**Background**
A consumer brand for hobby pilots wants a 75 mm ducted FPV quadcopter: a palm-sized craft flown by radio from the live picture of its own camera, in living rooms and calm gardens. A contract manufacturer will make 50,000 a year. The price is in the middle of its class, so cost matters, but flying well matters as much. The maker has a general plant for small consumer goods (metalworking, plastics, finishing, electronics and assembly) and the usual outside suppliers of castings, rubber, springs, wire, cells and standard hardware.

**Goals**
- Motor diagonal 75 mm; whole craft within 110 mm square.
- Flying mass under 45 g with two packs.
- 3.3 minutes of flight at an average 28 W from a 7.6 V supply.
- Thrust at least twice the weight.
- Gentle indoor flight on one pack as well.
- Camera angle set by hand, from 15 degrees or less to 25 degrees or more above level.
- No damage from flying into a wall at 3 m/s; a flat wall must not reach the blades.
- Packs swapped without tools; any motor replaced without soldering.

**Constraints**
- Packs that pilots already own: one cell, 3.8 V, 250 mAh, 55 x 12 x 7 mm with the plug, 6.5 g, PH2.0 plug, 30C lasting and 60C burst.
- The brand's stock camera with 25 mW, 5.8 GHz transmitter: boards 13.9 mm wide, lens head 10 mm across, 5 V at 0.3 A, 3 g with antenna.
- Spares must interchange with the class's patterns: motors on three M1.4 screws on a 6.6 mm circle, propellers on 1.0 mm shafts, flight boards on a 25.5 mm square.
- Dry use at 5 to 35 °C, with dust and hair about.

---

**What the air and the wall ask for**

I plan for a flying mass of 41.3 g, so each rotor carries 0.10 N in a hover and 0.20 N at twice the weight. A 40 mm propeller sweeps 1,257 mm². At 0.20 N the ideal air speed through it is √(0.20 / (2 × 1.2 × 0.001257)) = 8.1 m/s, so the ideal power is 1.6 W per rotor.

The wall sets the structure. If the ducts and the bumpers outside them give 5 mm in a 3 m/s hit, everything on board sees 3² / (2 × 0.005) = 900 m/s² on average. The two packs then push forward with 0.013 × 900 = 12 N.

**Fitting packs, board and four discs into 75 mm**

A 75 mm diagonal puts the rotors 53 mm apart. Each ring has a bore of 42.8 mm, which leaves 1.4 mm at the blade tips, and an outer lip at 22.65 mm radius. Bumpers outside the lips reach 28.2 mm, so the craft is 53 + 56.4 = 109.4 mm square.

The packs could lie flat, side by side, which would make the craft lower. With a 1 mm divider they would reach 12.5 mm from the centre line, 6 mm into each disc. Standing on edge they reach 7.5 mm, only 1 mm into it. They stand on a 0.7 mm floor, so their tops are at 12.7 mm, and the rings start at 13 mm.

A board set square to the craft would have its posts 19.4 mm from the rotor axes, inside the blades' 20 mm radius. Turned by 45 degrees, its posts stand 18 mm from the centre on the fore-and-aft and cross axes, between the rings. The 28.5 mm board then clears the rings' lips in plan by 0.6 mm.

**One moulding that bends and comes back**

A stiff plate with four separate guards would need more pieces and screws, and would pass each knock to the joints. At 50,000 a year one injection moulding does the whole job. I choose PP: it flexes without cracking, and PC would be about a third heavier for the same volume.

The rings have 0.75 mm walls. Each motor pad hangs on four struts, 2.3 mm wide and 1 mm thick, with its top 5.5 mm below the ring. That drop lets the motor stand under the propeller while the tips run inside the ring, but for the top 0.3 mm of their leading edges.

A blade strikes its ring if the ring gives more than 1.4 mm, so something outside must take the other 5 − 1.4 = 3.6 mm. That is a half ring of firm EVA foam, 6 mm thick and 4.5 mm high, round the outer side of each ring. The plain wall would bend too easily behind it, most of all at the corner, which has no strut. So a brim 0.9 mm thick carries the lip out to 24.6 mm, level with the blade tips, and runs round to near the arches. It makes the ring about ten times as stiff against the push for 0.6 g on all four, and a flat wall meets it only when the foam has given its 3.6 mm. Glue doesn't hold on PP, so the foam is pressed onto four 1.2 mm pegs under the brim, through holes of 0.9 mm. The pegs stand 22.5 degrees away from where a square or a corner-first hit lands.

The packs slide in from the tail, one each side of a divider. A sponge sleeve on a hooked peg presses each against the divider, so one pack alone is held too. In a crash they meet a plate under the front arch, where a rib joins it over 1.1 x 3.3 mm. With 12 N acting 3.1 mm below, the stress is 12 × 3.1 / (1.1 × 3.3² / 6) = 19 MPa; with the load at the plate's lower edge it is about 28 MPa. PP yields near 30 MPa, so the peak of a hit, about twice the average, can bend the stop. Without the brace behind the plate the joint would be only 1.2 mm long and would break.

**A small motor with 0.18 mm of air gap**

Brushed motors are cheaper, but brushes wear quickly at these speeds. I use brushless outrunners with the propeller straight on the shaft. The stator is 8 mm across and 2 mm tall, with nine slots inside twelve magnets.

Wound for 16,000 rpm/V, the motor gives 60 / (2π × 16,000) = 0.6 mN m per ampere. At 3 A, less about 0.4 A for losses, that is 1.56 mN m. At an estimated 45,000 rpm the shaft delivers 0.00156 × 4,712 = 7.4 W, against the ideal 1.6 W for twice the weight. The propeller may waste over three quarters of the power and still do it. The short peak is 6 A, or 3.4 mN m.

The field alternates at 4.5 kHz, so the core is ten stamped sheets of 0.2 mm electrical steel. A turned mild steel ring backs the magnets. A turned aluminium cap closes the bell, spaces the magnets in twelve pockets and lets cooling air through six holes.

Ball races for a 1 mm shaft are 3 mm outside, as wide as the whole tube inside the stator. Two flanged bronze bushings with 2 mm bodies fit. The shaft is hardened 420 stainless, ground. The base is aluminium, with bushing bore and stator seat turned in one chucking, because the air gap depends on both.

**Blades as thick as the moulder needs**

Four-blade propellers are moulded in PC, in two hands so that their torques cancel. The blades are 1.0 mm thick, tapering to 0.7 mm at the tip, because the moulder wants 1.0 mm walls in PC. Thinner blades would give more thrust per watt and a quicker response; I accept that loss. Spin stress at the root is about 1,200 × 4,712² × (0.020² − 0.0048²) / 2 = 5 MPa, and about 11 MPa at the short peak's torque; PC yields near 60 MPa. Three flats in the bore are crushed by the shaft and give the grip.

**A camera that tilts but does not nod**

The camera snaps into a PP hood that pivots between two cheeks of the PP canopy. A fixed mount would be lighter but cannot serve both hovering and fast flight. Each pivot is a shoulder screw with a rubber washer squeezed from 1.0 to 0.75 mm, at an estimated 13 N. Two washers hold about 2 × 13 × 0.5 × 1.25 = 16 N mm. The camera's 3 g, even 5 mm off the pivot, makes 0.15 N mm. Ribs on the hood stop the travel at 10 and 30 degrees.

**Power and wiring**

Two packs in series hold 2 × 0.25 × 3.8 = 1.9 Wh. Flying 3.3 minutes at 28 W takes 1.54 Wh, or 81 %. With all motors at 3 A and about 3.4 V, the packs give 41 / 7.6 = 5.4 A plus the camera's share, under their 7.5 A. The short peak is about 13 A if the propellers stay near 50,000 rpm. If they reach the 66,000 rpm that the torque allows, each motor needs 5 V and the packs 4 × 6 × 5 / 7.6 = 16 A, so the processor eases the throttle at their 15 A. Held longer, the peak would overheat motors and packs, so after three seconds the processor eases the motors to 3 A each and the packs to 7.5 A.

The flight board is 1 mm FR4 with four speed controllers, gyro, receiver, a 15 A fuse and a 5 V supply that steps up as well as down. It floats on four rubber grommets, each squeezed by 0.4 mm. Three twisted wires run from each motor under the ring to a plug below the board. An epoxy bead at the motor takes any pull and keeps the wires over 1 mm below the spinning bell. Five thin wires arch from the camera to a plug under the canopy, with slack for the tilt.

Battery plugs, connectors, the fuse, screws, magnets, bushings, clips, washers, grommets and foam bumpers are bought.

**Building it and opening it again**

Sponge sleeves and bumpers go on the frame first, then the finished motors, each with three screws from below. The board drops onto its posts with the battery lead through the open middle, and one screw holds its front. Camera, hood and canopy are joined on the bench, plugged in and fixed with three screws. Motor plugs, propellers and packs follow. A pilot changes a motor by pulling its propeller and plug and undoing three screws. The USB socket faces down and is reached with the packs out.

**Check against the brief**

- Diagonal: met, 53 × √2 = 75 mm.
- Within 110 mm square: met, 109.4 mm with the bumpers, as long as frame and foam together come out no more than 0.6 mm over size, which their drawings must demand.
- Under 45 g: met, 38.9 g plus 1.7 g of bumpers, 0.6 g of brims with their pegs and 0.1 g of fuse make 41.3 g.
- 3.3 minutes at 28 W and 7.6 V: the energy is there; the average draw is to be tested.
- Twice the weight in thrust: to be tested with these thick blades, and with the bumpers on. Each rotor must give 2 × 0.0413 × 9.81 / 4 = 0.20 N.
- One pack: to be tested. A shorting plug from the box closes the second battery plug, and the centre of mass moves 6.5 × 4 / 34.8 = 0.7 mm sideways. With a supply that only steps down the picture could drop out, most of all in a hard climb or near the end of a pack. Ours steps up too, at a little more cost and board room: from a cell at 3 V, and at an estimated 85 %, the camera takes 5 × 0.3 / (0.85 × 3) = 0.6 A of the pack's 7.5 A.
- Camera angle: met, 10 to 30 degrees.
- Wall at 3 m/s: not met yet. If the push grows evenly as foam and rings give, it peaks at twice the average. The pack stop then sees 2 × 19 = 38 MPa, or 2 × 28 = 56 MPa if hit low, and PP yields near 30 MPa. Foam firm enough for a corner gives less in a square hit, which loads the stop more still. The rib that joins it to the arch is 1.1 mm wide in the model; twice that would still see 28 MPa, so it must be at least three times as wide, for 19 MPa, and then be tested.
- Blades and a flat wall: not met yet. Bumpers and brims keep the wall itself away, but nothing yet shows that a ring gives no more than the 1.4 mm to its blades, less what the motor leans towards it on its struts. In a corner-first hit one ring bears the whole push, 0.0413 × 900 = 37 N on average and more at its peak, which the pack stop feels too. Its bumper must take most of 0.0413 × 3² / 2 = 0.19 J while a flat wall presses in about 300 mm³ of foam, which asks for a mean of 0.6 MPa. In a square hit two bumpers share the work and half of that would do. A hit straight over a peg finds only 4 mm of foam, which 3.6 mm of give would crush nearly flat, so it must be tested too. One grade of foam has to serve them all, and must be found by test together with the rings' give; the model has the foam's size but no proven grade. Near the hub the blades rise about 3 mm above the ring, and below them the struts leave wide gaps, so they are open to fingers from above and below. That stays open: the brand must say whether it wants grilles, which cost thrust and mass. Box and manual must in any case tell pilots to disarm the motors before they reach for the craft.
- Packs without tools, motors without soldering: met, packs slide out and unplug by hand, and each motor has a plug.
- Camera and spares patterns: met, with a 10 mm lens seat, M1.4 screws on 6.6 mm, 1.0 mm shafts and posts 25.5 mm apart.
- Pack size: met, but the cage leaves only 0.3 mm above a 12 mm pack, so packs of several makes must be tried and the cage deepened if any jam.
- 5 to 35 °C, dust and hair: to be tested. The motors are open for cooling, so hair can get in, and motors, board and packs run hot if full throttle is held. The limit after three seconds is there for that and has to be proved at 35 °C; it weakens long climbs. Near 5 °C plain PP turns brittle and packs give less, so the frame needs an impact-resistant grade, and wall hits and flight time must be tried cold.
- Cost and 50,000 a year: not costed; parts, tools and labour must be priced, and the plant's capacity for 200,000 motors worked out.

A fuse that opened in flight would drop the craft, but a short brings it down anyway and can set the packs alight. So a fuse sits on the board beside the plus pad. It is rated at the packs' burst current, 15 A, where the processor already eases the throttle. Tests must show that it carries the bursts and opens on a short, even from one pack that is nearly empty. It does not guard the lead between packs and board, which has only its silicone insulation and still needs a sleeve where it can rub, or a fuse at each plug.

One risk is deliberate but not yet agreed: there is no switch, so unplugging the packs is the only hard cut. The brand must be asked whether that will do. The packs have no protection circuit and are charged outside the craft.

The pack stop's rib must still be widened, the battery lead guarded and an impact-resistant PP chosen. That rib, camera supply, bumpers, brims, current limit and fuse must all be tested before the craft is released.

design.py (build123d, millimetres) builds the pieces and their assembly, and ends with product, the parts list, where each made piece names the folder of its shop programs. Its other words: bodies: what moves as one, the first standing still; joins: how the copies of a body hold; joints: a tree, each at 0 in the pose drawn; holds_by: the pair that keeps a setting, or hand, or load; flexible: thin and springy; stops: copies that meet at the end of a range; cables: drawn only; order: each copy with the way it comes from, and how far; show: about six seconds of the product at work; yearly: how many are made in a year; spec: the ratings, loads, sizes and flows of such a product; drives: what moves each axis; balances: it walks, flies, swims or balances; tolerances: datums, sizes and fits that matter, by piece. Part 1 of 2:

FILE: design.py
"""75 mm ducted brushless FPV quadcopter. The nose points along +x; the battery cage stands on the floor."""
import functools
import math

from build123d import *

UP = (Align.CENTER, Align.CENTER, Align.MIN)
DOWN = (Align.CENTER, Align.CENTER, Align.MAX)

# ---- frame ----
ARM = 26.5  # half the distance between neighbouring rotors
CORNERS = [(1, 1), (1, -1), (-1, -1), (-1, 1)]  # front left, front right, rear right, rear left
DUCT_LOW, DUCT_TOP, FRAME_PARTING = 13, 18.5, 17.7
DUCT_BORE_R, DUCT_WALL, DUCT_LIP_R, DUCT_LEAN = 21.4, 0.75, 22.65, 0.1
BRIM_R, BRIM_LOW, BRIM_FROM = 24.6, FRAME_PARTING - 0.1, -9  # stiffens each duct's outer side, level with the blade tips
BUMPER_R, BUMPER_H = 28.2, 4.5  # the foam gives 3.6 before a flat wall meets the brim
BUMPER_PEG_D, BUMPER_PEG_L = 1.2, 4
BUMPER_PEGS = [Rot(0, 0, angle) * Pos(23.6, 0, BRIM_LOW + 0.1) for angle in (-67.5, -22.5, 22.5, 67.5)]  # clear of where square and corner-first hits land
PAD_D, PAD_LOW, PAD_TOP, PAD_HOLE = 10, 6.2, 7.5, 3
MOTOR_PCD, MOTOR_SCREW, MOTOR_SCREW_PITCH, MOTOR_SCREW_L, SCREW_CLEAR = 6.6, 1.4, 0.3, 3, 1.6  # whoop motor mount: 3 x M1.4 on 6.6
STRUT_W, STRUT_T, STRUT_KNEE, STRUT_HEEL, STRUT_BEND, BLEND = 2.3, 1, 8.3, 18.3, 3, 1.1
EJECTOR_AT, EJECTOR_D, EJECTOR_DEPTH = 19.5, 1.3, 0.1  # the round mark on each strut's landing
STRUT_LOW = PAD_TOP - STRUT_T
STRUT_ANGLES = (53, -60, 150, -156)  # from the outward diagonal, the same way round in every duct
BRIDGE_AT, BRIDGE_R, BRIDGE_W, RIB_LOW, RIB_W = 26.3, 4.9, 1.3, 15, 1.1
BOARD_PITCH = 25.5  # whoop board mount, set as a diamond
POST_AT = BOARD_PITCH / math.sqrt(2)
POST_BOSS_D, POST_BOSS_LOW = 5.8, 17.2
POST_D, POST_TOP, PILOT = 2.8, 21.8, 1.15
PACK_L, PACK_H, PACK_W = 55, 12, 7  # 250 mAh stick cell; the craft flies with two in its cage
CAGE_WALL, CAGE_FLOOR, CAGE_FOOT, CAGE_HEAD, CAGE_HEAD_W, CAGE_BAR, CAGE_TAPER, STRAP_W = 1.2, 0.7, 6, 12.3, 4.8, 1.8, 0.035, 4.5
DIVIDER_T, DIVIDER_H = 1, 6.5  # a wall between the packs, so that each is gripped alone
CAGE_IN = 2 * PACK_W + DIVIDER_T + 0.9  # the packs slide in between the legs, under the ducts' lower edges
NOSE_AT, NOSE_W, NOSE_T, NOSE_LOW, NOSE_TOP = 23, 6.4, 1.2, 9.7, 14.3  # the stop that takes the packs in a crash and sets the balance
PEG_W, PEG_T, PEG_TOP, PEG_HOOK, PEG_HEAD = 7, 1.2, 7.8, 1, 1.5  # a hooked peg outside each rail carries a sleeve of sponge tube
PEG_Y = CAGE_IN / 2 + CAGE_WALL + PEG_T / 2 - 0.1
GRIP_WALL = 2.5  # the sleeve gives 0.9 to its pack and presses it on the divider
DRAFT = 0.7

# ---- motor 0802, 9 slots and 12 poles; heights from the pad ----
BASE_T, BASE_EAR_R, BASE_SCALLOP_R = 1.7, 1.5, 3.5
SHOULDER_D, TUBE_D, TUBE_TOP, BORE_LEAD_IN = 3.8, 2.97, 5.55, 0.1
BUSH_D, BUSH_L, BUSH_BORE, FLANGE_D, FLANGE_T, FLANGE_SEAT_D = 2, 1.5, 1.03, 2.6, 0.3, 2.7  # each bushing is pressed home to its flange, the lower one flush
STATOR_D, STATOR_BORE, STATOR_LOW, LAMINATION_T, LAMINATIONS = 8, 3, 3.2, 0.2, 10
STACK = LAMINATIONS * LAMINATION_T
SLOTS, TOOTH_W, YOKE_R, SHOE_R, SHOE_TIP, SLOT_MOUTH, SLOT_R = 9, 0.9, 1.95, 3.55, 3.75, 0.6, 0.18  # each tooth carries a pole's flux at under 1.8 T
NOTCH_W, NOTCH_DEPTH, COAT = 0.4, 0.2, 0.05  # the notch clocks the sheets on the stacking mandrel; epoxy covers slots and end faces
COIL = [(2.05, 0.22), (3.45, 0.7)]  # radius and build: 6, 4 and 2 turns of 0.22 over the enamel, flyer wound, fill 57 % of the slot
LINKS_IN, LINKS_OUT, LINKS_LOW, LINKS_H, TAIL_AT, TAIL_D = 2.6, 3.15, 2.3, 0.4, 2.85, 0.3
BEAD_OUT, BEAD_W, BEAD_H, PHASE_Z, PHASE_PITCH = 5.8, 3.6, 1.45, 0.6, 0.85  # the leads lie flat in epoxy until they are clear of the bell
MOTOR_TURNS = (0, 0, -120, 0)  # the rear right motor's leads leave outward
POLES, MAGNET_T, MAGNET_H, MAGNET_W, GLUE_GAP = 12, 0.5, 3, 1.8, 0.02  # they leave an air gap of 0.18
BELL_D, RING_LOW, RING_TOP, RING_LEAD_IN = 10.5, 2.2, 6.3, 0.1
RING_WALL = 0.55  # the iron behind the magnets carries half of each pole's flux, at under 1.7 T
RING_BORE = BELL_D - 2 * RING_WALL
CAP_SPIGOT, CAP_RIM, CAP_WEB, CAP_TOP, CAP_HUB_D, CAP_RECESS_D, CAP_EDGE = 1, 0.8, RING_TOP, 7.9, 3, 8.3, 0.2
POCKET_W, POCKET_DEPTH = MAGNET_W + 2 * GLUE_GAP, 0.4  # twelve pockets in the cap's spigot space the magnets
CAP_WINDOWS, CAP_WINDOW_D, CAP_WINDOW_PCD, CAP_BORE = 6, 2, 5.7, 0.98  # the press stops on the shaft's groove, which sets the cap's place
SHAFT_D, SHAFT_L, SHAFT_LOW = 1, 14.5, -1.1
GROOVE_D, GROOVE_W, GROOVE_AT = 0.8, 0.4, 0.45  # wider than the 0.24 of DIN 6799, so the clip bears on the outer flank only
WASHER_D, WASHER_T = 1.9, 0.4  # one at each flange; the lower is picked from 0.3 to 0.5, in steps of 0.05, to leave 0.1 of end play
CLIP_D, CLIP_T, CLIP_GAP = 1.95, 0.2, 0.58  # E-clip DIN 6799 0.8

TORQUE_PER_AMP, LOADED_RPM = 0.0006, 45000  # 16000 rpm/V, in N m; the speed with a propeller on is an estimate
RATED_AMPS, PEAK_AMPS, IDLE_AMPS = 3, 6, 0.4  # winding and packs set the first, the bridges the second; the third, an estimate, goes to iron and bushings
PACK_VOLTS, PACK_LASTING_AMPS, PACK_BURST_AMPS = 7.6, 7.5, 15  # two 250 mAh cells of 30C and 60C in series

# ---- propeller; heights from the hub's lower edge ----
PROP_D, BLADES, HUB_D, HUB_SHOULDER, HUB_H, HUB_WALL, HUB_DRAFT = 40, 4, 9.6, 7.4, 9.3, 1, 0.07
HUB_BOSS_D, PROP_BORE, PROP_GRIP = 3.1, 1.1, 0.96  # three flats in the bore are crushed by the shaft and spare the hub
ARROW_R, ARROW_W, ARROW_H = 3.5, 0.6, 0.2
TRAILING = -2.6  # the straight trailing edge lies this far behind the blade's axis
BLADE = [  # radius, leading edge ahead of the axis, its height, the trailing edge's height, greatest thickness
    (3.2, 2.9, 6.2, 0.6, 1.0), (6.0, 4.3, 6.3, 0.6, 1.0), (8.8, 4.8, 6.1, 0.7, 1.0), (11.6, 4.7, 5.7, 0.8, 1.0),
    (14.4, 4.1, 5.0, 1.0, 1.0), (17.2, 3.2, 4.1, 1.3, 1.0), (20.0, 1.9, 3.1, 1.7, 0.7)]
CAMBER, BLADE_EDGE = 0.06, 0.3
AEROFOIL = [(0.14, 0.85), (0.3, 1), (0.6, 1), (0.9, 0.9)]  # share of the chord from the trailing edge, share of the thickness
PROP_TURNS = (-7, 2, 2, 1)

# ---- canopy; heights from its rim ----
RIM_Z, SHELL = 22.3, 0.8
CANOPY = [  # x, crown, then (y, z) of the spine's edge, the ridge, the flank, the wing's root, and z at the side screw and at the tip
    (-30.4, 0.9, (1.2, 0.3), (1.6, -0.6), (2.0, -2.0), (5.0, -5.0), -6.5, -7.0),
    (-29.0, 2.5, (2.3, 1.8), (2.9, 0.8), (3.4, -1.0), (6.0, -4.5), -6.0, -7.0),
    (-26.5, 4.2, (3.4, 3.4), (4.2, 2.0), (4.9, -0.2), (7.5, -3.5), -5.5, -6.5),
    (-22.0, 6.8, (4.2, 5.8), (5.2, 4.0), (6.0, 1.8), (8.5, -1.0), -3.5, -5.0),
    (-17.0, 9.5, (4.7, 8.5), (5.9, 6.6), (6.9, 4.2), (9.5, 1.8), -0.8, -3.0),
    (-12.0, 12.1, (5.1, 11.0), (6.4, 9.2), (7.9, 6.1), (10.8, 3.7), 1.5, -1.0),
    (-7.0, 14.2, (5.7, 12.8), (7.1, 11.0), (9.0, 7.4), (12.0, 4.8), 3.2, 0.1),
    (-2.0, 15.2, (7.0, 13.6), (8.4, 11.8), (10.0, 8.0), (12.9, 5.4), 4.3, 0.1),
    (3.0, 15.0, (8.2, 13.0), (9.5, 11.4), (10.8, 8.0), (13.4, 5.4), 4.0, -0.6),
    (8.0, 14.0, (8.4, 11.6), (9.8, 10.1), (10.9, 7.2), (13.4, 4.6), 2.4, -1.8),
    (14.6, 12.0, (8.4, 10.0), (9.8, 8.3), (10.9, 5.6), (13.4, 3.0), 0.2, -3.0)]
SPINE_RIB, SPINE_RIB_H, WING_END = 1.4, 0.3, 28.5
RIDGE_BEAD = [(-0.9, 0.6), (0.4, 0.1), (0.46, -1.4), (-0.9, -1.4)]  # y and z from the ridge: the raised line that runs from the tail to each cheek
SKIRT_REAR_R, SKIRT_FRONT_R, SKIRT_LEAN = 21.5, 21.2, 11  # the skirts follow the ducts
WING_TIP, WING_CORNER, WING_LEAN = (-5.6, 27.6), (6.4, 19.6), 20
CHEEK_Y, CHEEK_PAD_X, CHEEK_FRONT, CHEEK_SEAT, CHEEK_RECESS_D, CHEEK_DRAFT = 8.75, 9, 13.7, 9.6, 3.3, 1  # the cheeks' inner sizes hold at the pivot's height
CHEEK_EAR, CHEEK_EAR_T = [(11, 0), (13.5, 0), (12.9, 5.3), (11, 7.3)], 1.1  # the tip that goes round the pivot
BAY = [(-4.7, 0), (-6.6, 3.6), (-3.6, 5.9), (-0.8, 7.7), (2.7, 9), (16, 9), (16, 0)]
CHEVRON = [(-9.3, 0), (-11.6, 3.0), (-14.5, 2.7), (-13.0, 0)]
TAIL_VENT = [(-21.4, 3.3), (-23.6, 1.8), (-26.8, 1.6), (-24.6, 3.3)]
GILLS = [
    [(-9.0, 7.3), (-10.5, 7.1), (-11.6, 7.8), (-12.5, 8.2), (-11.4, 8.5), (-10.3, 7.9)],
    [(-4.0, 8.3), (-5.8, 7.8), (-7.4, 8.9), (-9.3, 10.0), (-7.7, 10.3), (-6.0, 9.3)],
    [(2.1, 10.4), (1.5, 9.8), (-0.3, 9.4), (-2.0, 10.4), (-4.3, 11.3), (-2.1, 11.8), (-0.2, 10.8)],
    [(7.3, 11.3), (6.2, 10.8), (3.9, 11.7), (1.0, 12.6), (3.9, 12.9), (6.0, 12.1)]]
FIN = [(-22.4, 6.2), (-25.6, 6.5), (-28.4, 5.9), (-30.1, 3.7), (-30.7, 0)]
FIN_W, WELL_D, WELL_DRAFT = 2.2, 4.2, 1.5
WELLS = [(0, POST_AT), (0, -POST_AT), (-POST_AT, 0)]

# ---- camera hood; along the camera's axis, from its pivot ----
PIVOT_X, PIVOT_Z, TILT, TILT_RANGE = 11, 26.5, 10, 20
HOOD = [  # x, crown, then (y, z) of the top's edge and the shoulder, and y at the lower edge
    (-8.6, 12.2, (7.1, 11.3), (8.1, 9.9), 8.6), (-4.0, 11.9, (7.0, 11.0), (8.0, 9.6), 8.5), (0.5, 11.4, (6.8, 10.4), (7.9, 9.0), 8.35),
    (5.0, 10.4, (6.3, 9.4), (7.5, 8.0), 7.9), (8.5, 9.2, (5.6, 8.4), (6.9, 7.0), 7.2), (10.6, 7.7, (4.7, 7.1), (6.0, 5.8), 6.3)]
HOOD_FRONT, HOOD_LOW = HOOD[-1][0], -5.4
HOOD_SIDE = [(HOOD_FRONT + 0.6, HOOD_LOW), (HOOD_FRONT - 1.4, HOOD_LOW), (2, -4.6), (-1.8, -3.6), (-5.1, -1.9), (-4.9, 5.2), (-6.6, 9.5), (-8.4, 11.5), (-8.4, 13), (HOOD_FRONT + 0.6, 13)]
HOOD_NOTCH = [(-6.8, 0), (-8.4, 2.6), (-9, 2.6), (-9, 0)]
HOOD_WINDOW = [(-1.3, 1.5), (-1.5, 5.0), (-2.6, 6.7), (-5.6, 6.7), (-6.4, 3.6), (-5.5, 1.5)]
HOOD_EYE = [(4.2, 2.8), (3.1, 4.4), (1.2, 6.0), (0.7, 5.4), (2.0, 3.4), (2.9, 2.6)]
HOOD_BROW = [(7.4, 3.2), (4.3, 3.9), (1.3, 6.5), (-0.4, 6.2), (0.9, 2.7), (3.0, 1.8)]
BROW_DEPTH = 0.25
HOOD_VENT = [(0.6, 7.6), (3.4, 6.9), (6.3, 4.3), (3.6, 4.6)]
HOOD_SCOOP, HOOD_EDGE_R = [(-0.8, 8.0), (4.2, 7.4), (8.2, 4.0), (2.8, 3.7)], 0.6  # the hollow that each vent lies in
LENS_Z, LENS_D, LENS_FRONT, COLLAR_D, COLLAR_BACK, LENS_GRIP = 1.3, 10, 12.4, 11.5, 5.8, 0.08
NECK_D, NECK_L, BARB_W, BARB_H, FINGER_GAP = 7, 1.2, 3, 0.3, 0.9  # two barbed fingers in the collar catch behind the lens head, on its M7 neck
HOOD_BOSS_D, HOOD_BOSS_IN, STOP_REACH, STOP_BACK, STOP_H = 3, 5.55, 3.2, 3.7, 0.75
JOURNAL_D, JOURNAL_L, JOURNAL_PLAY, FRICTION_D, FRICTION_T = 2, 1.6, 0.2, 3, 1  # each shoulder lets its washer be squeezed by a quarter, with 13 N, so that it slips before its screw turns
CAMERA_W, CAMERA_H, HOLDER_W, HOLDER_H, GLASS_D = 13.9, 12, 10.8, 8.6, 5.4
LENS_STEPS = [(8.2, 0.25), (6.8, 0.5), (GLASS_D, 0.7)]  # diameter and depth of the rings round the glass
SENSOR_X, SENSOR_Z, VTX_X, VTX_Z, VTX_H, CAMERA_PCB_T = -1.8, 3, -4.75, 4.4, 11.2, 0.8  # at full tilt both boards stay 0.7 above the flight board's parts
SWITCH_Y, SWITCH_W, SWITCH_T, SWITCH_H = 4.2, 4, 1.6, 1.9
ANTENNA_Y, ANTENNA_D, ANTENNA_CORE_D, ANTENNA_BARE = -3.4, 1.9, 1.6, 13  # RG178, bared for a quarter wave at 5.8 GHz
ANTENNA = [(-3.8, 7.6), (-3.2, 10.4), (-4.0, 13.0), (-7.6, 16.5), (-14.6, 20.5)]
ANTENNA_TIP_RISE, FERRULE_D, FERRULE_L = 21, 2.3, 1.1  # the braid is turned back over the jacket's end

# ---- flight board and fittings ----
BOARD_W, BOARD_T, GROMMET_D, GROMMET_WAIST, GROMMET_H = 28.5, 1, 4.9, 3.6, 3.7  # screws and canopy seat on the posts and squeeze each grommet by 0.4
BOARD_Z = DUCT_TOP + (POST_TOP - DUCT_TOP - BOARD_T) / 2
SOCKET_ALONG, SOCKET_OUT, SOCKET_L, SOCKET_W, SOCKET_H = 5.8, 12.2, 5.5, 3.2, 4.2  # Molex PicoBlade 53047, 3 x 1.25
SOCKET_PITCH, SOCKET_PIN_OUT, SOCKET_HOLE, PLUG_L, PLUG_W, PLUG_IN, PLUG_OUT = 1.25, 0.45, 0.5, 4.3, 2.2, 3.2, 0.8
SOCKETS = [(SOCKET_OUT, SOCKET_ALONG, -90), (-SOCKET_ALONG, -SOCKET_OUT, 180), (-SOCKET_OUT, -SOCKET_ALONG, 90), (SOCKET_ALONG, SOCKET_OUT, 0)]
USB_AT, USB_L, USB_W, USB_H = 11.2, 7.5, 2.5, 5  # micro USB B, upright
USB_PINS = [(-1.3, -0.22), (-0.65, 0.78), (0, -0.22), (0.65, 0.78), (1.3, -0.22)]
USB_PIN_HOLE, USB_LEG, USB_LEG_HOLE = 0.44, 3.575, 1.35
LEAD_PADS, LEAD_HOLE = [(-4.2, 12.6), (-7.8, 12.6)], 1.8  # battery plus and minus, on the board
SH_AT, SH_L, SH_W, SH_H, SH_PITCH, SH_BODY_Y = (-5.7, -1.75), 7, 2.9, 4.25, 1, 0.45  # the camera's socket under the spine: JST SH BM05B, 5 x 1.0
SH_PLUG_L, SH_PLUG_W, SH_PLUG_IN, SH_PLUG_OUT = 6, 2, 3, 2  # JST SHR-05V
RX_PAD = (7.6, -13.0)  # receiver antenna, on the board
FUSE_AT, FUSE_L, FUSE_W, FUSE_H = (-0.6, 9.5), 6.1, 2.7, 2.7  # under the board, beside the battery's plus pad
LEAD_D, PHASE_D, HARNESS_D, TWIST = 1.5, 0.8, 0.8, 10
HARNESS_Y, HARNESS_Z, HARNESS_PITCH, RELIEF_W, RELIEF_H, RELIEF_L = -3.6, 7.8, 0.9, 5.6, 2, 1.5  # where the five wires leave the transmitter
HARNESS_LOOP = [(-2.2, 32.4), (-5.4, 30.8)]  # x and z, on the way to the plug
STRAIGHT_LEAD = [(8.4, 180, 0.6), (11.8, 183, 0.8)]  # radius, angle and height about the motor
CURLED_LEAD = [(7.3, 196, 1), (8, 230, 0.9), (9.8, 265, 2.7), (11.5, 294, 2.4)]
LEAD_SAG = [(11.4, 15.2, 9), (6.7, 13.7, 11.4)]  # from there under the duct's wall and up to the plug
# The silicone battery lead as it lies with the packs plugged in
RED_LEAD = [(-14, 7.3, 21.3), (-15.1, 6.6, 19.6), (-14.9, 5.4, 17), (-16.6, 4.4, 14.1), (-21, 3.5, 13.7), (-28, 3.3, 13.7), (-34.5, 3.9, 14.2), (-38.2, 4.2, 12.8), (-39.2, 4.3, 9.7), (-37.6, 4.1, 6.8)]
BLACK_LEAD = [(-16.4, 4.6, 21.3), (-16.8, 4.8, 19.5), (-15.7, 3.7, 17), (-17, 2.7, 14.1), (-21, 1.8, 13.7), (-28, 1.7, 13.7), (-34.4, 1.8, 14.3), (-37.6, 0.6, 13.5), (-38.7, -1.4, 11.3), (-37.4, -3.2, 8.9)]
BLUE_LEAD = [(-38.1, 1.7, 7.7), (-39.3, -2.2, 8.3), (-38.2, -5.6, 10.1), (-33.6, -8.2, 11.2), (-26.6, -8.6, 10.6), (-19.3, -10.3, 10.8), (-13.6, -12.4, 11.3), (-9.2, -11.8, 7.6),
             (-11.3, -9.4, 1.7), (-19.1, -8.7, 2.4), (-24, -11.2, 9.3), (-32.6, -12.5, 11), (-38.6, -9.5, 10.6), (-38.9, -6, 8.3), (-36.7, -4.3, 6.4)]
WIRE_COLOURS = {"red": "#d8281c", "black": "#161616", "blue": "#2a48c0", "green": "#1e8a4c", "yellow": "#d8c62a"}
PH_L, PH_W, PH_H, PH_PITCH = 4, 4.5, 5.8, 2  # JST PH, 2 x 2.0
POST_SCREW_L, HOOD_SCREW_L = 5, 3


# ---- shapes that several pieces share ----
def mirrored(half):
    """A whole outline from its left half, which starts and ends on the centre line."""
    return half + [(x, -y) for x, y in half[-2:0:-1]]


def outline(points, radius=0.0, plane=Plane.XY):
    """A face through points, with rounded corners."""
    with BuildSketch(plane) as sketch:
        with BuildLine():
            Polyline(points, close=True)
        make_face()
        if radius:
            fillet(sketch.vertices(), radius)
    return sketch.sketch


def evened(rows, count):
    """Rows (x, sizes...) at even steps of x, on curves through the given rows that never overshoot them."""
    rates = [[(v - u) / (b[0] - a[0]) for u, v in zip(a, b)] for a, b in zip(rows, rows[1:])]
    slopes = [rates[0], *([2 * p * q / (p + q) if p * q > 0 else 0 for p, q in zip(a, b)] for a, b in zip(rates, rates[1:])), rates[-1]]
    out = []
    for i in range(count):
        x = rows[0][0] + (rows[-1][0] - rows[0][0]) * i / (count - 1)
        k = min(sum(row[0] <= x for row in rows[1:]), len(rows) - 2)
        h = rows[k + 1][0] - rows[k][0]
        t = (x - rows[k][0]) / h
        out.append([(1 + 2 * t) * (1 - t) ** 2 * a + t * (1 - t) ** 2 * h * p + t * t * (3 - 2 * t) * b + t * t * (t - 1) * h * q
                    for a, b, p, q in zip(rows[k], rows[k + 1], slopes[k], slopes[k + 1])])
    return out


def inset(sections, wall):
    """Half sections, each a list of points from the crown outward, moved in by a wall's thickness."""
    out = []
    for i, points in enumerate(sections):
        before, after = sections[max(i - 1, 0)], sections[min(i + 1, len(sections) - 1)]
        row = []
        for j, p in enumerate(points):
            a = (p - points[j - 1]).normalized() if j else Vector(0, 1, 0)
            b = (points[j + 1] - p).normalized() if 0 < j < len(points) - 1 else a
            along = (a + b).normalized()
            inward = Vector(0, along.Z, -along.Y)
            slope = (after[j] - before[j]).dot(inward) / (after[j].X - before[j].X)
            row.append(p + inward * wall * math.hypot(1, slope) / along.dot(a))
        out.append(row)
    return out


def shell_body(sections, creases, floor):
    """A symmetric solid lofted along x through half sections, with creases at the points named and a flat floor."""
    wires = []
    for half in sections:
        other = [Vector(p.X, -p.Y, p.Z) for p in half]
        runs = [side[a:b + 1] for side in (half, other) for a, b in zip(creases, [*creases[1:], len(half) - 1])]
        feet = [Vector(p.X, p.Y, floor) for p in (half[-1], other[-1])]
        crown = other[creases[0]:0:-1] + half[:creases[0] + 1]
        edges = [Edge.make_spline(run) for run in (crown, *runs)]
        edges += [Edge.make_line(a, b) for a, b in ((half[-1], feet[0]), feet, (feet[1], other[-1]))]
        wires.append(Wire(edges))
    return Solid.make_loft(wires)


# ---- frame ----
def duct_place(sx, sy):
    """A rotor's axis, with x along the outward diagonal."""
    return Location((sx * ARM, sy * ARM, 0), (0, 0, math.degrees(math.atan2(sy, sx))))


def strut_line(rise):
    """A strut's underside from the pad to the duct, lifted by rise."""
    shift = rise * math.tan(math.atan2(DUCT_LOW - STRUT_LOW, STRUT_HEEL - STRUT_KNEE) / 2)
    return [(PAD_D / 2 - 1, STRUT_LOW + rise), (STRUT_KNEE - shift, STRUT_LOW + rise), (STRUT_HEEL - shift, DUCT_LOW + rise), (DUCT_BORE_R + 0.3, DUCT_LOW + rise)]


def make_strut():
    """With rounded bends, a blend up the duct's wall and the ejector's mark."""
    under, (*top, (r, z)) = strut_line(0), strut_line(STRUT_T)
    with BuildPart() as strut:
        with BuildSketch(Plane.XZ):
            with BuildLine():
                FilletPolyline(under, radius=STRUT_BEND)
                FilletPolyline(*top, (r - 0.2 - BLEND, z), radius=STRUT_BEND)
                blend = TangentArc((r - 0.2 - BLEND, z), (r - 0.2, z + BLEND), tangent=(1, 0))
                Polyline(blend @ 1, (r, z + BLEND), under[-1])
                Line(under[0], top[0])
            make_face()
        extrude(amount=STRUT_W / 2, both=True)
        with Locations((EJECTOR_AT, 0, z)):
            Cylinder(EJECTOR_D / 2, 2 * EJECTOR_DEPTH, mode=Mode.SUBTRACT)
    return strut.part


def make_duct():
    outer, strut = DUCT_BORE_R + DUCT_WALL, make_strut()
    with BuildPart() as duct:
        revolve(outline([(DUCT_BORE_R, DUCT_LOW), (outer, DUCT_LOW), (outer + DUCT_LEAN, FRAME_PARTING - 0.7), (DUCT_LIP_R, FRAME_PARTING),
                         (DUCT_LIP_R - 0.05, DUCT_TOP - 0.2), (DUCT_LIP_R - 0.25, DUCT_TOP), (DUCT_BORE_R + 0.45, DUCT_TOP),
                         (DUCT_BORE_R + DUCT_LEAN, FRAME_PARTING - 0.3)], plane=Plane.XZ), Axis.Z)
        with BuildPart():  # the brim
            revolve(outline([(DUCT_LIP_R - 0.5, BRIM_LOW), (BRIM_R, BRIM_LOW), (BRIM_R, FRAME_PARTING), (BRIM_R - 0.05, DUCT_TOP - 0.2),
                             (BRIM_R - 0.25, DUCT_TOP), (DUCT_LIP_R - 0.5, DUCT_TOP)], plane=Plane.XZ), Axis.Z)
            split(bisect_by=Plane.YZ.offset(BRIM_FROM), keep=Keep.TOP)
        with Locations(BUMPER_PEGS):
            Cone(BUMPER_PEG_D / 2 - 0.05, BUMPER_PEG_D / 2, BUMPER_PEG_L + 0.1, align=DOWN)
        for angle in STRUT_ANGLES:
            add(strut, rotation=(0, 0, angle))
        with BuildSketch(Plane.XY.offset(STRUT_LOW)) as roots:
            Circle(PAD_D / 2)
            with Locations([Rot(0, 0, angle) for angle in STRUT_ANGLES]):
                Rectangle(PAD_D / 2 + 1.5 * BLEND, STRUT_W, align=(Align.MIN, Align.CENTER))
            fillet(roots.vertices().filter_by(lambda corner: abs(math.hypot(corner.X, corner.Y) - PAD_D / 2) < 0.01), BLEND)
        extrude(amount=STRUT_T)
        with Locations((0, 0, PAD_LOW)):
            Cylinder(PAD_D / 2, PAD_TOP - PAD_LOW, align=UP)
            Hole(PAD_HOLE / 2)
            with PolarLocations(MOTOR_PCD / 2, 3):
                Hole(SCREW_CLEAR / 2)
    return duct.part


def make_bridge():
    """The arch between two ducts, with the ribs that carry a board post."""
    with BuildPart() as bridge:
        with BuildSketch(Plane.XY.offset(RIB_LOW)) as arch:
            with Locations((BRIDGE_AT + BRIDGE_R, 0)):
                Circle(BRIDGE_R + BRIDGE_W)
            with Locations((ARM, ARM), (ARM, -ARM)):
                Circle(DUCT_BORE_R + DUCT_WALL)
            fillet(arch.vertices().filter_by(lambda corner: abs(corner.Y) < ARM / 2).group_by(Axis.X)[0], 2 * BLEND)
            with Locations((BRIDGE_AT + BRIDGE_R, 0)):
                Circle(BRIDGE_R, mode=Mode.SUBTRACT)
                with Locations((-1, 0)):
                    Rectangle(BRIDGE_R + 2 * BLEND, 2 * (BRIDGE_R + BRIDGE_W), align=(Align.MAX, Align.CENTER), mode=Mode.INTERSECT)
        extrude(amount=DUCT_TOP - 0.3 - RIB_LOW)
        with Locations((POST_AT, 0, RIB_LOW)):
            Box(RIB_W, 13, FRAME_PARTING - RIB_LOW + 0.1, align=UP)
        with BuildSketch(Plane.XY.offset(FRAME_PARTING + 0.1)):  # the rib's end shows under the arch
            with Locations((POST_AT, 0)):
                Rectangle(BRIDGE_AT - POST_AT - 0.02, RIB_W + 0.09, align=(Align.MIN, Align.CENTER))
        extrude(amount=NOSE_TOP - FRAME_PARTING - 0.1, taper=DRAFT)
        with Locations((ARM, ARM, 0), (ARM, -ARM, 0)):
            Cylinder(DUCT_BORE_R + 0.55, DUCT_TOP, align=UP, mode=Mode.SUBTRACT)
        with Locations((POST_AT, 0, POST_BOSS_LOW)):
            Cylinder(POST_BOSS_D / 2, DUCT_TOP - POST_BOSS_LOW, align=UP)
        with Locations((POST_AT, 0, RIB_LOW)):
            Cylinder(POST_D / 2, POST_BOSS_LOW - RIB_LOW, align=UP)
        with Locations((POST_AT, 0, DUCT_TOP)):
            Cone(POST_D / 2, POST_D / 2 - 0.04, POST_TOP - DUCT_TOP, align=UP)
            Hole(PILOT / 2)
        with Locations((POST_AT, 0, POST_TOP)):
            Cone(PILOT / 2, MOTOR_SCREW / 2 + 0.05, 0.3, align=DOWN, mode=Mode.SUBTRACT)
    return bridge.part


def peg_profile():
    """A peg seen from the nose. It leans outward by the draft, since the core forms its outer face and the hook's underside."""
    inner, outer, lean = PEG_Y - PEG_T / 2, PEG_Y + PEG_T / 2, PEG_TOP * math.tan(math.radians(DRAFT))
    return [(inner, 0), (outer, 0), (outer + lean, PEG_TOP), (outer + PEG_HOOK, PEG_TOP), (outer + PEG_HOOK, PEG_TOP + 0.6),
            (outer - 0.3, PEG_TOP + PEG_HEAD), (inner + 1.2 * lean, PEG_TOP + PEG_HEAD)]


def make_pack_stop():
    """A plate under the front rib, braced to the arch."""
    with BuildPart() as stop:
        with BuildSketch(Plane.XY.offset(NOSE_TOP)):
            Rectangle(NOSE_T, NOSE_W)
        extrude(amount=NOSE_LOW - NOSE_TOP, taper=DRAFT)
        with BuildPart():
            with BuildSketch(Plane.XY.offset(NOSE_TOP)):
                Rectangle(2 * (BRIDGE_AT - NOSE_AT), RIB_W)
            extrude(amount=NOSE_LOW - NOSE_TOP, taper=DRAFT)
            extrude(outline([(0, NOSE_LOW), (NOSE_T / 3, NOSE_LOW), (BRIDGE_AT - NOSE_AT - NOSE_T / 2, NOSE_TOP), (0, NOSE_TOP)], plane=Plane.XZ), RIB_W, both=True, mode=Mode.INTERSECT)
    return stop.part


def make_cage():
    """Four slanted legs that hang from the ducts, two rails with their pegs, two straps under the packs and the divider on them."""
    def leg_section(x, width, z):
        lean = CAGE_TAPER * width
        return outline([(x, CAGE_IN / 2), (x + width, CAGE_IN / 2 + lean), (x + width, CAGE_IN / 2 + CAGE_WALL - lean), (x, CAGE_IN / 2 + CAGE_WALL)], plane=Plane.XY.offset(z))
    with BuildPart() as cage:
        loft([leg_section(CAGE_FOOT, CAGE_BAR, 0), leg_section(CAGE_HEAD, CAGE_HEAD_W, FRAME_PARTING + 0.1)], ruled=True)
        with Locations((ARM, ARM, 0)):
            Cylinder(DUCT_BORE_R + 0.35, DUCT_TOP, align=UP, mode=Mode.SUBTRACT)
        mirror(about=Plane.YZ)
        rail = CAGE_FOOT + (CAGE_HEAD - CAGE_FOOT) * CAGE_BAR / (FRAME_PARTING + 0.1)
        extrude(outline([(-CAGE_FOOT, 0), (CAGE_FOOT, 0), (rail, CAGE_BAR), (-rail, CAGE_BAR)], plane=Plane.XZ.offset(-CAGE_IN / 2)), CAGE_WALL, dir=(0, 1, 0))
        with BuildPart():
            with BuildSketch():
                Rectangle(PEG_W, 4 * PEG_Y)
            extrude(amount=PEG_TOP + PEG_HEAD, taper=DRAFT)
            extrude(outline(peg_profile(), plane=Plane.YZ), PEG_W, both=True, mode=Mode.INTERSECT)
        mirror(about=Plane.XZ)
        with GridLocations(2 * CAGE_FOOT - STRAP_W, 0, 2, 1):
            Box(STRAP_W, CAGE_IN + CAGE_WALL, CAGE_FLOOR, align=UP)
        with BuildSketch():
            SlotOverall(2 * CAGE_FOOT, DIVIDER_T)
        extrude(amount=DIVIDER_H, taper=DRAFT)
    return cage.part


@functools.cache
def make_frame():
    duct, bridge, cage = make_duct(), make_bridge(), make_cage()
    stop = make_pack_stop()
    with BuildPart() as frame:
        with Locations([duct_place(*corner) for corner in CORNERS]):
            add(duct)
        with PolarLocations(0, 4):
            add(bridge)
        add(cage)
        with Locations((NOSE_AT + NOSE_T / 2, 0)):
            add(stop)
    return frame.part


def make_pack_grip():
    """A length of sponge tube as its flat peg stretches it, before the pack squeezes it; the origin lies on the peg's axis."""
    with BuildPart() as grip:
        with BuildSketch():
            SlotOverall(PEG_W + 2 * GRIP_WALL, PEG_T + 2 * GRIP_WALL)
            Rectangle(PEG_W - 0.3, PEG_T - 0.3, mode=Mode.SUBTRACT)
        extrude(amount=PEG_TOP - CAGE_BAR)
    return grip.part


def make_bumper():
    """A half ring of foam round a duct's outer side, pressed onto the pegs under the brim; the origin lies on the rotor's axis, with x along the outward diagonal."""
    wall = DUCT_BORE_R + DUCT_WALL + 0.02
    with BuildPart() as bumper:
        revolve(outline([(wall, BRIM_LOW - BUMPER_H), (BUMPER_R, BRIM_LOW - BUMPER_H), (BUMPER_R, BRIM_LOW), (DUCT_LIP_R, BRIM_LOW),
                         (wall + DUCT_LEAN, FRAME_PARTING - 0.7)], plane=Plane.XZ), Axis.Z)
        split(bisect_by=Plane.YZ, keep=Keep.TOP)
        with Locations(BUMPER_PEGS):
            Cylinder(BUMPER_PEG_D / 2 - 0.15, BUMPER_H + 1, align=DOWN, mode=Mode.SUBTRACT)
    return bumper.part


# ---- propellers ----
def camber_line(r, lead, high, low, _):
    """Trailing edge, middle and leading edge of a blade's section."""
    chord = Vector(0, lead - TRAILING, high - low)
    tail = Vector(r, TRAILING, low)
    return tail, tail + chord / 2 + Vector(0, -chord.Z, chord.Y) * CAMBER, tail + chord


def make_blade():
    sections = []
    for row in BLADE:
        line = Edge.make_spline(list(camber_line(*row)))
        tail, lead = [[line @ end + Vector(0, 0, way * BLADE_EDGE / 2) for way in (1, -1)] for end in (0, 1)]
        edges = [Edge.make_line(*tail), Edge.make_line(*lead)]
        for way, start, end in zip((1, -1), tail, lead):
            skin = [line @ share + (line % share).rotate(Axis.X, 90) * way * part * row[-1] / 2 for share, part in AEROFOIL]
            edges.append(Edge.make_spline([start, *skin, end]))
        sections.append(Wire(edges))
    with BuildPart() as blade:
        add(Solid.make_loft(sections))
        Cylinder(PROP_D / 2 - 0.02, 2 * HUB_H, mode=Mode.INTERSECT)
    return blade.part


def hub_body(wall):
    """The domed hub (wall 0), or what lies a wall inside it."""
    r, rise = HUB_D / 2 - wall, HUB_H - HUB_SHOULDER
    dome = ((HUB_D / 2) ** 2 + rise ** 2) / (2 * rise)
    centre, top_r = HUB_H - dome, r - HUB_DRAFT
    shoulder = (top_r, centre + math.sqrt((dome - wall) ** 2 - top_r ** 2))
    with BuildPart() as hub:
        with BuildSketch(Plane.XZ):
            with BuildLine():
                Polyline((0, HUB_H - wall), (0, 0), (r, 0), shoulder)
                RadiusArc(shoulder, (0, HUB_H - wall), wall - dome)
            make_face()
        revolve(axis=Axis.Z)
    return hub.part


def propeller_bore():
    with BuildSketch() as bore:
        RegularPolygon(PROP_BORE / 2, 3, major_radius=False, rotation=60)
        RegularPolygon(PROP_GRIP / 2, 3, major_radius=False, mode=Mode.INTERSECT)
    return bore.sketch


@functools.cache
def make_propeller_ccw():
    blade, hub, room, raised, bore = make_blade(), hub_body(0), hub_body(HUB_WALL), hub_body(-ARROW_H), propeller_bore()
    with BuildPart() as arrows:
        with BuildSketch(Plane.XY.offset(HUB_SHOULDER)):
            with BuildLine():
                inner = CenterArc((0, 0), ARROW_R - ARROW_W / 2, 50, 65)
                outer = CenterArc((0, 0), ARROW_R + ARROW_W / 2, 50, 65)
                Line(inner @ 0, outer @ 0)
                Polyline(inner @ 1, (inner @ 1) * 0.85, ((inner @ 1 + outer @ 1) / 2).rotate(Axis.Z, 22), (outer @ 1) * 1.1, outer @ 1)
            arrow = make_face()
            add(arrow, rotation=180)
        extrude(amount=HUB_H - HUB_SHOULDER + ARROW_H)
        add(raised, mode=Mode.INTERSECT)
    with BuildPart() as propeller:
        add(hub)
        with PolarLocations(0, BLADES):
            add(blade)
        add(arrows.part)
        add(room, mode=Mode.SUBTRACT)
        Cone(HUB_BOSS_D / 2 - 0.1, HUB_BOSS_D / 2, HUB_H - HUB_WALL / 2 - 0.1, align=UP)
        extrude(bore, HUB_H + 1, mode=Mode.SUBTRACT)
        Cone(PROP_BORE / 2 + 0.3, PROP_GRIP / 2 - 0.02, 0.45, align=UP, mode=Mode.SUBTRACT)
    return propeller.part


def make_propeller_cw():
    other = make_propeller_ccw()
    with BuildPart() as propeller:
        add(other)
        mirror(about=Plane.XZ, mode=Mode.REPLACE)
    return propeller.part


# ---- canopy ----
@functools.cache
def canopy_body(wall):
    """The canopy's outer body (wall 0), or the room that lies a wall inside it and runs out past the rim and the cheeks."""
    rows = evened([(x, crown, *edge, *ridge, *flank, *root, mid, tip) for x, crown, edge, ridge, flank, root, mid, tip in CANOPY], 19)
    sections = []
    for x, crown, ey, ez, ry, rz, fy, fz, wy, wz, mid, tip in rows:
        rib = min(SPINE_RIB, ey / 3)
        sections.append([Vector(x, y, z) for y, z in ((0, crown), (rib, crown - min(SPINE_RIB_H, (crown - ez) / 4)), (ey, ez), (ry, rz), (fy, fz), (wy, wz), (POST_AT, mid), (WING_END, tip))])
    lean, drop = math.tan(math.radians(SKIRT_LEAN)), 1 if wall else 0
    sweep = Vector(WING_TIP[1] - WING_CORNER[1], WING_CORNER[0] - WING_TIP[0], 0).normalized()
    sweep = Vector(sweep.X, sweep.Y, math.tan(math.radians(WING_LEAN))).normalized()
    with BuildPart() as body:
        add(shell_body(inset(sections, wall), [1, 2, 3], -10))
        if not wall:
            for side in (1, -1):
                add(Solid.make_loft([Wire.make_polygon([(ridge.X, side * (ridge.Y + y), ridge.Z + z) for y, z in RIDGE_BEAD]) for _, _, _, ridge, *_ in sections[1:-1]]))
        split(bisect_by=Plane.XY.offset(-drop), keep=Keep.TOP)
        for side in (1, -1):
            for x, r in ((-ARM, SKIRT_REAR_R + wall), (ARM, SKIRT_FRONT_R + wall)):
                with Locations((x, side * ARM, -2)):
                    Cone(r - 2 * lean, r + 18 * lean, 20, align=UP, rotation=(0, 0, side * 90), mode=Mode.SUBTRACT)
            normal = Vector(sweep.X, side * sweep.Y, sweep.Z)
            split(bisect_by=Plane(Vector(WING_TIP[0], side * WING_TIP[1], 0) - normal * wall, z_dir=normal), keep=Keep.BOTTOM)
        if wall:
            split(bisect_by=Plane.YZ.offset(CANOPY[0][0] + wall), keep=Keep.TOP)
    return body.part


def cheek_face(at, way):
    """A drafted inner face of a cheek, through a point at the pivot's height."""
    return Plane((*at, PIVOT_Z - RIM_Z), z_dir=(*way, math.tan(math.radians(CHEEK_DRAFT))))


def canopy_openings():
    """The camera bay, the vents and the gills, all along the pull."""
    with BuildPart() as openings:
        extrude(outline(mirrored(BAY), plane=Plane.XY.offset(-2)), 20, dir=(0, 0, 1))
        for side in (1, -1):
            split(bisect_by=cheek_face((0, side * CHEEK_Y), (0, side)), keep=Keep.BOTTOM)
        extrude(outline(mirrored(CHEVRON), 0.2), 18, dir=(0, 0, 1))
        for side in (1, -1):
            extrude(outline([(x, side * y) for x, y in TAIL_VENT]), 18, dir=(0, 0, 1))
            for points in GILLS:
                extrude(Face(Wire(Edge.make_spline([Vector(x, side * y) for x, y in points], periodic=True))), 18, dir=(0, 0, 1))
    return openings.part


def well(wall):
    """A screw well's outside (wall 0), or what lies a wall inside it."""
    r, low = WELL_D / 2 + SHELL - 0.1 - wall, POST_TOP - RIM_Z + wall
    return Solid.make_cone(r, r + 16 * math.tan(math.radians(WELL_DRAFT)), 16, Plane.XY.offset(low))


def pivot_cutter(side, reach=12):
    """The bearing hole and the recess for the hood screw in one cheek."""
    at = Plane((PIVOT_X, side * (CHEEK_Y - 0.5), PIVOT_Z - RIM_Z), z_dir=(0, side, 0))
    return Solid.make_cylinder((JOURNAL_D + JOURNAL_PLAY) / 2, 2, at).fuse(Solid.make_cone(CHEEK_RECESS_D / 2, CHEEK_RECESS_D / 2 + 0.02 * reach, reach, at.offset(CHEEK_SEAT - CHEEK_Y + 0.5)))


@functools.cache
def make_canopy():
    outer, room, openings = canopy_body(0), canopy_body(SHELL), canopy_openings()
    with BuildPart() as hollow:
        add(room)
        with Locations(WELLS):
            add(well(0), mode=Mode.SUBTRACT)
        split(bisect_by=cheek_face((CHEEK_PAD_X, 0), (1, 0)), keep=Keep.BOTTOM)
    with BuildPart() as fin:
        with BuildSketch(Plane.XZ):
            with BuildLine():
                Spline(FIN)
                Polyline(FIN[-1], (FIN[0][0], 0), FIN[0])
            make_face()
        extrude(amount=FIN_W / 2, both=True)
        extrude(outline([(-FIN_W / 2, 0), (FIN_W / 2, 0), (FIN_W / 2 - 0.15, 4), (0.35, 7), (-0.35, 7), (-FIN_W / 2 + 0.15, 4)], plane=Plane.YZ), 40, both=True, mode=Mode.INTERSECT)
    with BuildPart() as canopy:
        add(outer)
        add(fin.part)
        with Locations(WELLS):
            add(well(0) & Solid.make_box(10, 10, 2, Plane((-5, -5, -1))))
        add(hollow.part, mode=Mode.SUBTRACT)
        with Locations(WELLS):
            add(well(SHELL - 0.1), mode=Mode.SUBTRACT)
            Cylinder(SCREW_CLEAR / 2, 4, mode=Mode.SUBTRACT)
        lean = math.tan(math.radians(SKIRT_LEAN + 6))
        split(bisect_by=Plane((CHEEK_FRONT, 0, 0), z_dir=(1, 0, lean)), keep=Keep.BOTTOM)
        extrude(outline(CHEEK_EAR, plane=Plane.XZ), CHEEK_Y + CHEEK_EAR_T, both=True)
        add([openings, pivot_cutter(1), pivot_cutter(-1)], mode=Mode.SUBTRACT)
    return canopy.part


# ---- camera hood ----
@functools.cache
def hood_body(wall):
    """The hood's outer body (wall 0), or the room a wall inside it; both run on past the rear and lower edges."""
    sections = []
    for x, crown, ey, ez, sy, sz, low in evened([(x, crown, *edge, *shoulder, low) for x, crown, edge, shoulder, low in HOOD], 9):
        sections.append([Vector(x, y, z) for y, z in ((0, crown), (SPINE_RIB, crown - SPINE_RIB_H), ((SPINE_RIB + ey) / 2, (crown - SPINE_RIB_H + ez) / 2 + 0.1),
                                                      (ey, ez), ((ey + sy) / 2 + 0.15, (ez + sz) / 2 + 0.12), (sy, sz), (low, HOOD_LOW - 1))])
    with BuildPart() as body:
        add(shell_body(inset(sections, wall), [1, 3, 5], HOOD_LOW - 2 - wall))
        if wall:
            split(bisect_by=Plane.YZ.offset(HOOD_FRONT - wall), keep=Keep.BOTTOM)
        else:
            fillet(body.faces().sort_by(Axis.X)[-1].edges(), HOOD_EDGE_R)
    return body.part


def hood_top_windows():
    """The two windows, and the eye slits in their scoops."""
    under = hood_body(BROW_DEPTH)
    with BuildPart() as windows:
        for side in (1, -1):
            extrude(outline([(x, side * y) for x, y in HOOD_BROW], 0.1, Plane.XY.offset(8.1)), 6, dir=(0, 0, 1))
        add(under, mode=Mode.SUBTRACT)
        for points, radius in ((HOOD_WINDOW, 0.6), (HOOD_EYE, 0.2)):
            for side in (1, -1):
                extrude(outline([(x, side * y) for x, y in points], radius, Plane.XY.offset(8.2)), 6, dir=(0, 0, 1))
    return windows.part


def leaf(points, side):
    """A leaf-shaped face just inside one side of the hood."""
    rear, top, front, low = [Vector(x, side * 5.9, z) for x, z in points]
    return Face(Wire([Edge.make_three_point_arc(rear, top, front), Edge.make_three_point_arc(front, low, rear)]))


def hood_vent(side):
    """The vent in one side, and its scoop."""
    under = hood_body(BROW_DEPTH)
    with BuildPart() as vent:
        extrude(leaf(HOOD_SCOOP, side), 4, dir=(0, side, 0))
        add(under, mode=Mode.SUBTRACT)
        extrude(leaf(HOOD_VENT, side), 4, dir=(0, side, 0))
    return vent.part


def stop_rib():
    """The rib on each side that rocks behind the cheek's pad: its upper flank lies on the pad when the camera is lowest, its lower flank when highest."""
    swing = math.radians(TILT_RANGE / 2)
    flank = [(-(PIVOT_X - CHEEK_PAD_X) / math.cos(swing) - z * math.tan(swing), z) for z in (1.2, STOP_REACH)]
    half = [*flank, (-STOP_BACK, STOP_REACH)]
    return outline([Vector(p).rotate(Axis.Z, CHEEK_DRAFT - TILT - TILT_RANGE / 2) for p in half + [(x, -z) for x, z in half[::-1]]], plane=Plane.XZ)


def lens_bore():
    """Tight on the lens head's rear edge, and drafted from there."""
    r, edge = (LENS_D - LENS_GRIP) / 2, COLLAR_BACK + NECK_L
    with BuildPart() as bore:
        with BuildSketch(Plane.XY.offset(LENS_Z)):
            Polygon((0, 0), (LENS_FRONT, 0), (LENS_FRONT, r + (LENS_FRONT - edge) * math.tan(math.radians(DRAFT))), (edge, r), (0, r), align=None)
        revolve(axis=Axis((0, 0, LENS_Z), (1, 0, 0)))
    return bore.part


def lens_barbs():
    """One above and one below the collar's mouth: a long ramp lets the lens in, and one of 45 degrees lets a thumb push it out again."""
    r = (LENS_D - LENS_GRIP) / 2
    with BuildPart() as barbs:
        with BuildSketch(Plane.XY.offset(LENS_Z)):
            Polygon((COLLAR_BACK, r + 0.3), (COLLAR_BACK, r + 0.05), (COLLAR_BACK + NECK_L - BARB_H - 0.2, r - BARB_H), (COLLAR_BACK + NECK_L - BARB_H, r - BARB_H),
                    (COLLAR_BACK + NECK_L, r), (COLLAR_BACK + NECK_L, r + 0.3), align=None)
        revolve(axis=Axis((0, 0, LENS_Z), (1, 0, 0)))
        with Locations((0, 0, LENS_Z)):
            Box(4 * HOOD_FRONT, BARB_W, 2 * COLLAR_D, mode=Mode.INTERSECT)
    return barbs.part

def finger_slots():
    """Two cuts through the collar, as far as the front wall, free the fingers."""
    with BuildPart() as slots:
        with BuildSketch(Plane.YZ.offset(COLLAR_BACK - 0.5)):
            with Locations((0, LENS_Z)):
                with GridLocations(BARB_W + FINGER_GAP, 0, 2, 1):
                    Rectangle(FINGER_GAP + 0.06, COLLAR_D + 0.2)
        extrude(amount=HOOD_FRONT - SHELL - COLLAR_BACK + 0.5, taper=2 * DRAFT)
    return slots.part


@functools.cache
def make_hood():
    outer, room, windows = hood_body(0), hood_body(SHELL), hood_top_windows()
    vents, bore, barbs, slots = [hood_vent(1), hood_vent(-1)], lens_bore(), lens_barbs(), finger_slots()
    with BuildPart() as hollow:
        add(room)
        with Locations(Plane.YZ.offset(COLLAR_BACK)):
            with Locations((0, LENS_Z)):
                Cone(COLLAR_D / 2, COLLAR_D / 2 + 0.1, 5, align=UP, mode=Mode.SUBTRACT)
        for side in (1, -1):
            with BuildPart(mode=Mode.SUBTRACT):  # each pivot's boss runs forward as a drafted rib
                with BuildSketch(Plane.XZ.offset(side * (HOOD_BOSS_IN - 1))):
                    with BuildLine():
                        nose = CenterArc((0, 0), HOOD_BOSS_D / 2, 90, 180)
                        Polyline(nose @ 0, (HOOD_FRONT, HOOD_BOSS_D / 2 + 0.2), (HOOD_FRONT, -HOOD_BOSS_D / 2 - 0.2), nose @ 1)
                    make_face()
                extrude(amount=5, dir=(0, -side, 0))
                split(bisect_by=Plane((0, -side * HOOD_BOSS_IN, 0), z_dir=(0.2 / HOOD_FRONT, -side, 0)))
    with BuildPart() as hood:
        add(outer)
        with Locations(Plane.XZ):
            Cylinder(HOOD_BOSS_D / 2, 2 * CHEEK_Y)
        extrude(stop_rib(), CHEEK_Y + STOP_H, both=True)
        add(hollow.part, mode=Mode.SUBTRACT)
        extrude(outline(HOOD_SIDE, 0.4, Plane.XZ), 12, both=True, mode=Mode.INTERSECT)
        extrude(outline(mirrored(HOOD_NOTCH)), 15, dir=(0, 0, 1), mode=Mode.SUBTRACT)
        add([windows, *vents, bore], mode=Mode.SUBTRACT)
        with Locations(Plane.XZ):
            Cylinder(PILOT / 2, 20, mode=Mode.SUBTRACT)
        add(barbs)
        add(slots, mode=Mode.SUBTRACT)
    return hood.part


# ---- motor ----
def scallop_at():
    """How far from the axis the centre of each scallop between the base's ears lies."""
    r = MOTOR_PCD / 2
    return r / 2 + math.sqrt((BASE_EAR_R + BASE_SCALLOP_R) ** 2 - 0.75 * r ** 2)


def base_outline():
    """Round the base anticlockwise: each ear's start, tip and end, and the deepest point of the scallop that follows."""
    ear, scallop = Vector(MOTOR_PCD / 2, 0), Vector(scallop_at(), 0).rotate(Axis.Z, 60)
    end = ear + (scallop - ear).normalized() * BASE_EAR_R
    points = (Vector(end.X, -end.Y), ear + Vector(BASE_EAR_R, 0), end, scallop - scallop.normalized() * BASE_SCALLOP_R)
    return [[p.rotate(Axis.Z, 120 * k) for p in points] for k in range(3)]


def make_motor_base():
    ears = base_outline()
    with BuildPart() as base:
        with BuildSketch():
            with BuildLine():
                for (start, tip, end, deep), following in zip(ears, ears[1:] + ears[:1]):
                    ThreePointArc(start, tip, end)
                    ThreePointArc(end, deep, following[0])
            make_face()
        extrude(amount=BASE_T)
        Cylinder(SHOULDER_D / 2, STATOR_LOW, align=UP)
        Cylinder(TUBE_D / 2, TUBE_TOP, align=UP)
        chamfer(base.edges().sort_by(Axis.Z)[-1], 0.15)
        Hole(BUSH_D / 2)
        Cylinder(FLANGE_SEAT_D / 2, FLANGE_T, align=UP, mode=Mode.SUBTRACT)
        chamfer(base.edges().filter_by(GeomType.CIRCLE).filter_by(lambda edge: edge.radius < BUSH_D / 2 + 0.01), BORE_LEAD_IN)
        with PolarLocations(MOTOR_PCD / 2, 3):
            Hole(MOTOR_SCREW / 2)
    return base.part


def slot_points():
    """One winding slot of the stator, about the x axis, open past the rim."""
    pitch = math.radians(180 / SLOTS)
    flank = [(r * math.cos(pitch) + TOOTH_W / 2 * math.sin(pitch), r * math.sin(pitch) - TOOTH_W / 2 * math.cos(pitch)) for r in (YOKE_R, SHOE_R)]
    half = [*flank, (SHOE_TIP, SLOT_MOUTH / 2), (STATOR_D / 2 + 0.3, SLOT_MOUTH / 2)]
    return [(x, -y) for x, y in half] + half[::-1]


def notch_points():
    """The notch in the bore, under the tooth at -x."""
    return [(-r, side * NOTCH_W / 2) for r, side in ((STATOR_BORE / 2 + NOTCH_DEPTH, 1), (STATOR_BORE / 2 + NOTCH_DEPTH, -1), (1, -1), (1, 1))]


def make_lamination():
    slot, notch = outline(slot_points(), SLOT_R), outline(notch_points(), NOTCH_DEPTH / 2)
    with BuildPart() as lamination:
        with BuildSketch():
            Circle(STATOR_D / 2)
            Circle(STATOR_BORE / 2, mode=Mode.SUBTRACT)
            add(notch, mode=Mode.SUBTRACT)
            with PolarLocations(0, SLOTS):
                add(slot, mode=Mode.SUBTRACT)
        extrude(amount=LAMINATION_T)
    return lamination.part


def make_insulation():
    """The epoxy skin on the stack's slots and end faces; bore, seat and pole faces stay bare."""
    slot = outline(slot_points(), SLOT_R)
    lined = offset(slot, -COAT)
    with BuildPart() as skin:
        for cut, low, height, mode in ((lined, -COAT, STACK + 2 * COAT, Mode.ADD), (slot, 0, STACK, Mode.SUBTRACT)):
            with BuildSketch(Plane.XY.offset(low)):
                Circle(STATOR_D / 2 - COAT)
                Circle(SHOULDER_D / 2 + 0.02, mode=Mode.SUBTRACT)
                with PolarLocations(0, SLOTS):
                    add(cut, mode=Mode.SUBTRACT)
            extrude(amount=height, mode=mode)
    return skin.part


def tail_places():
    return [(-TAIL_AT, n * PHASE_PITCH, PHASE_Z) for n in (-1, 0, 1)]


def make_winding():
    """Nine coils in delta, their links under the stack, and three tails down to the leads; the origin lies under the base."""
    core_w, core_h = TOOTH_W + 2 * COAT, STACK + 2 * COAT
    with BuildPart() as coil:
        for r, build in COIL:
            with BuildSketch(Plane.YZ.offset(r)):
                RectangleRounded(core_w + 2 * build, core_h + 2 * build, build)
        loft()
        Box(2 * STATOR_D, core_w, core_h, mode=Mode.SUBTRACT)
    with BuildPart() as winding:
        with Locations((0, 0, STATOR_LOW + STACK / 2)):
            with PolarLocations(0, SLOTS, 180 / SLOTS):
                add(coil.part)
        with BuildSketch(Plane.XY.offset(LINKS_LOW)):
            Circle(LINKS_OUT)
            Circle(LINKS_IN, mode=Mode.SUBTRACT)
        extrude(amount=LINKS_H)
        with Locations(tail_places()):
            Cylinder(TAIL_D / 2, LINKS_LOW + LINKS_H / 2 - PHASE_Z, align=UP)
    return winding.part


def make_lead_bead():
    """Epoxy in one scallop of the base, round the three joints and the first 3 mm of the leads."""
    with BuildPart() as bead:
        with BuildSketch(Plane.YZ.offset(-BEAD_OUT)):
            with Locations((0, BEAD_H / 2)):
                RectangleRounded(BEAD_W, BEAD_H - 0.04, 0.4)
        extrude(amount=BEAD_OUT)
        with Locations((-scallop_at(), 0)):
            Cylinder(BASE_SCALLOP_R - GLUE_GAP, 2 * BASE_T, mode=Mode.INTERSECT)
        with BuildSketch(Plane.YZ.offset(-BEAD_OUT)):
            with Locations((0, PHASE_Z)):
                SlotCenterToCenter(2 * PHASE_PITCH, PHASE_D)
        extrude(amount=BEAD_OUT - TAIL_AT + TAIL_D / 2, mode=Mode.SUBTRACT)
        with Locations(tail_places()):
            Cylinder(TAIL_D / 2, BEAD_H, align=UP, mode=Mode.SUBTRACT)
    return bead.part


def make_bushing():
    """The origin lies under the flange."""
    with BuildPart() as bushing:
        Cylinder(BUSH_D / 2 + 0.008, BUSH_L - FLANGE_T, align=DOWN)
        chamfer(bushing.edges().sort_by(Axis.Z)[0], 0.12)
        Cylinder(FLANGE_D / 2, FLANGE_T, align=UP)
        Hole(BUSH_BORE / 2)
    return bushing.part


def cap_profile():
    """The bell cap's half section as (radius, height above the ring), from the bore's top round the outside to the bore's foot."""
    top, spigot = CAP_TOP - RING_TOP, (RING_BORE - GLUE_GAP) / 2
    return [(CAP_BORE / 2, top), (CAP_HUB_D / 2, top), (CAP_HUB_D / 2, CAP_RIM), (BELL_D / 2 - CAP_EDGE, CAP_RIM), (BELL_D / 2, CAP_RIM - CAP_EDGE),
            (BELL_D / 2, 0), (spigot, 0), (spigot, -CAP_SPIGOT), (CAP_RECESS_D / 2, -CAP_SPIGOT), (CAP_RECESS_D / 2, 0),
            (CAP_BORE / 2 + BORE_LEAD_IN, 0), (CAP_BORE / 2, BORE_LEAD_IN)]


def make_bell_cap():
    with BuildPart() as cap:
        revolve(outline(cap_profile(), plane=Plane.XZ), Axis.Z)
        with PolarLocations(CAP_WINDOW_PCD / 2, CAP_WINDOWS):
            Hole(CAP_WINDOW_D / 2)
        with Locations((0, 0, -CAP_SPIGOT)):
            with PolarLocations(RING_BORE / 2, POLES):
                Box(2 * POCKET_W, POCKET_W, POCKET_DEPTH, align=UP, mode=Mode.SUBTRACT)
    return cap.part
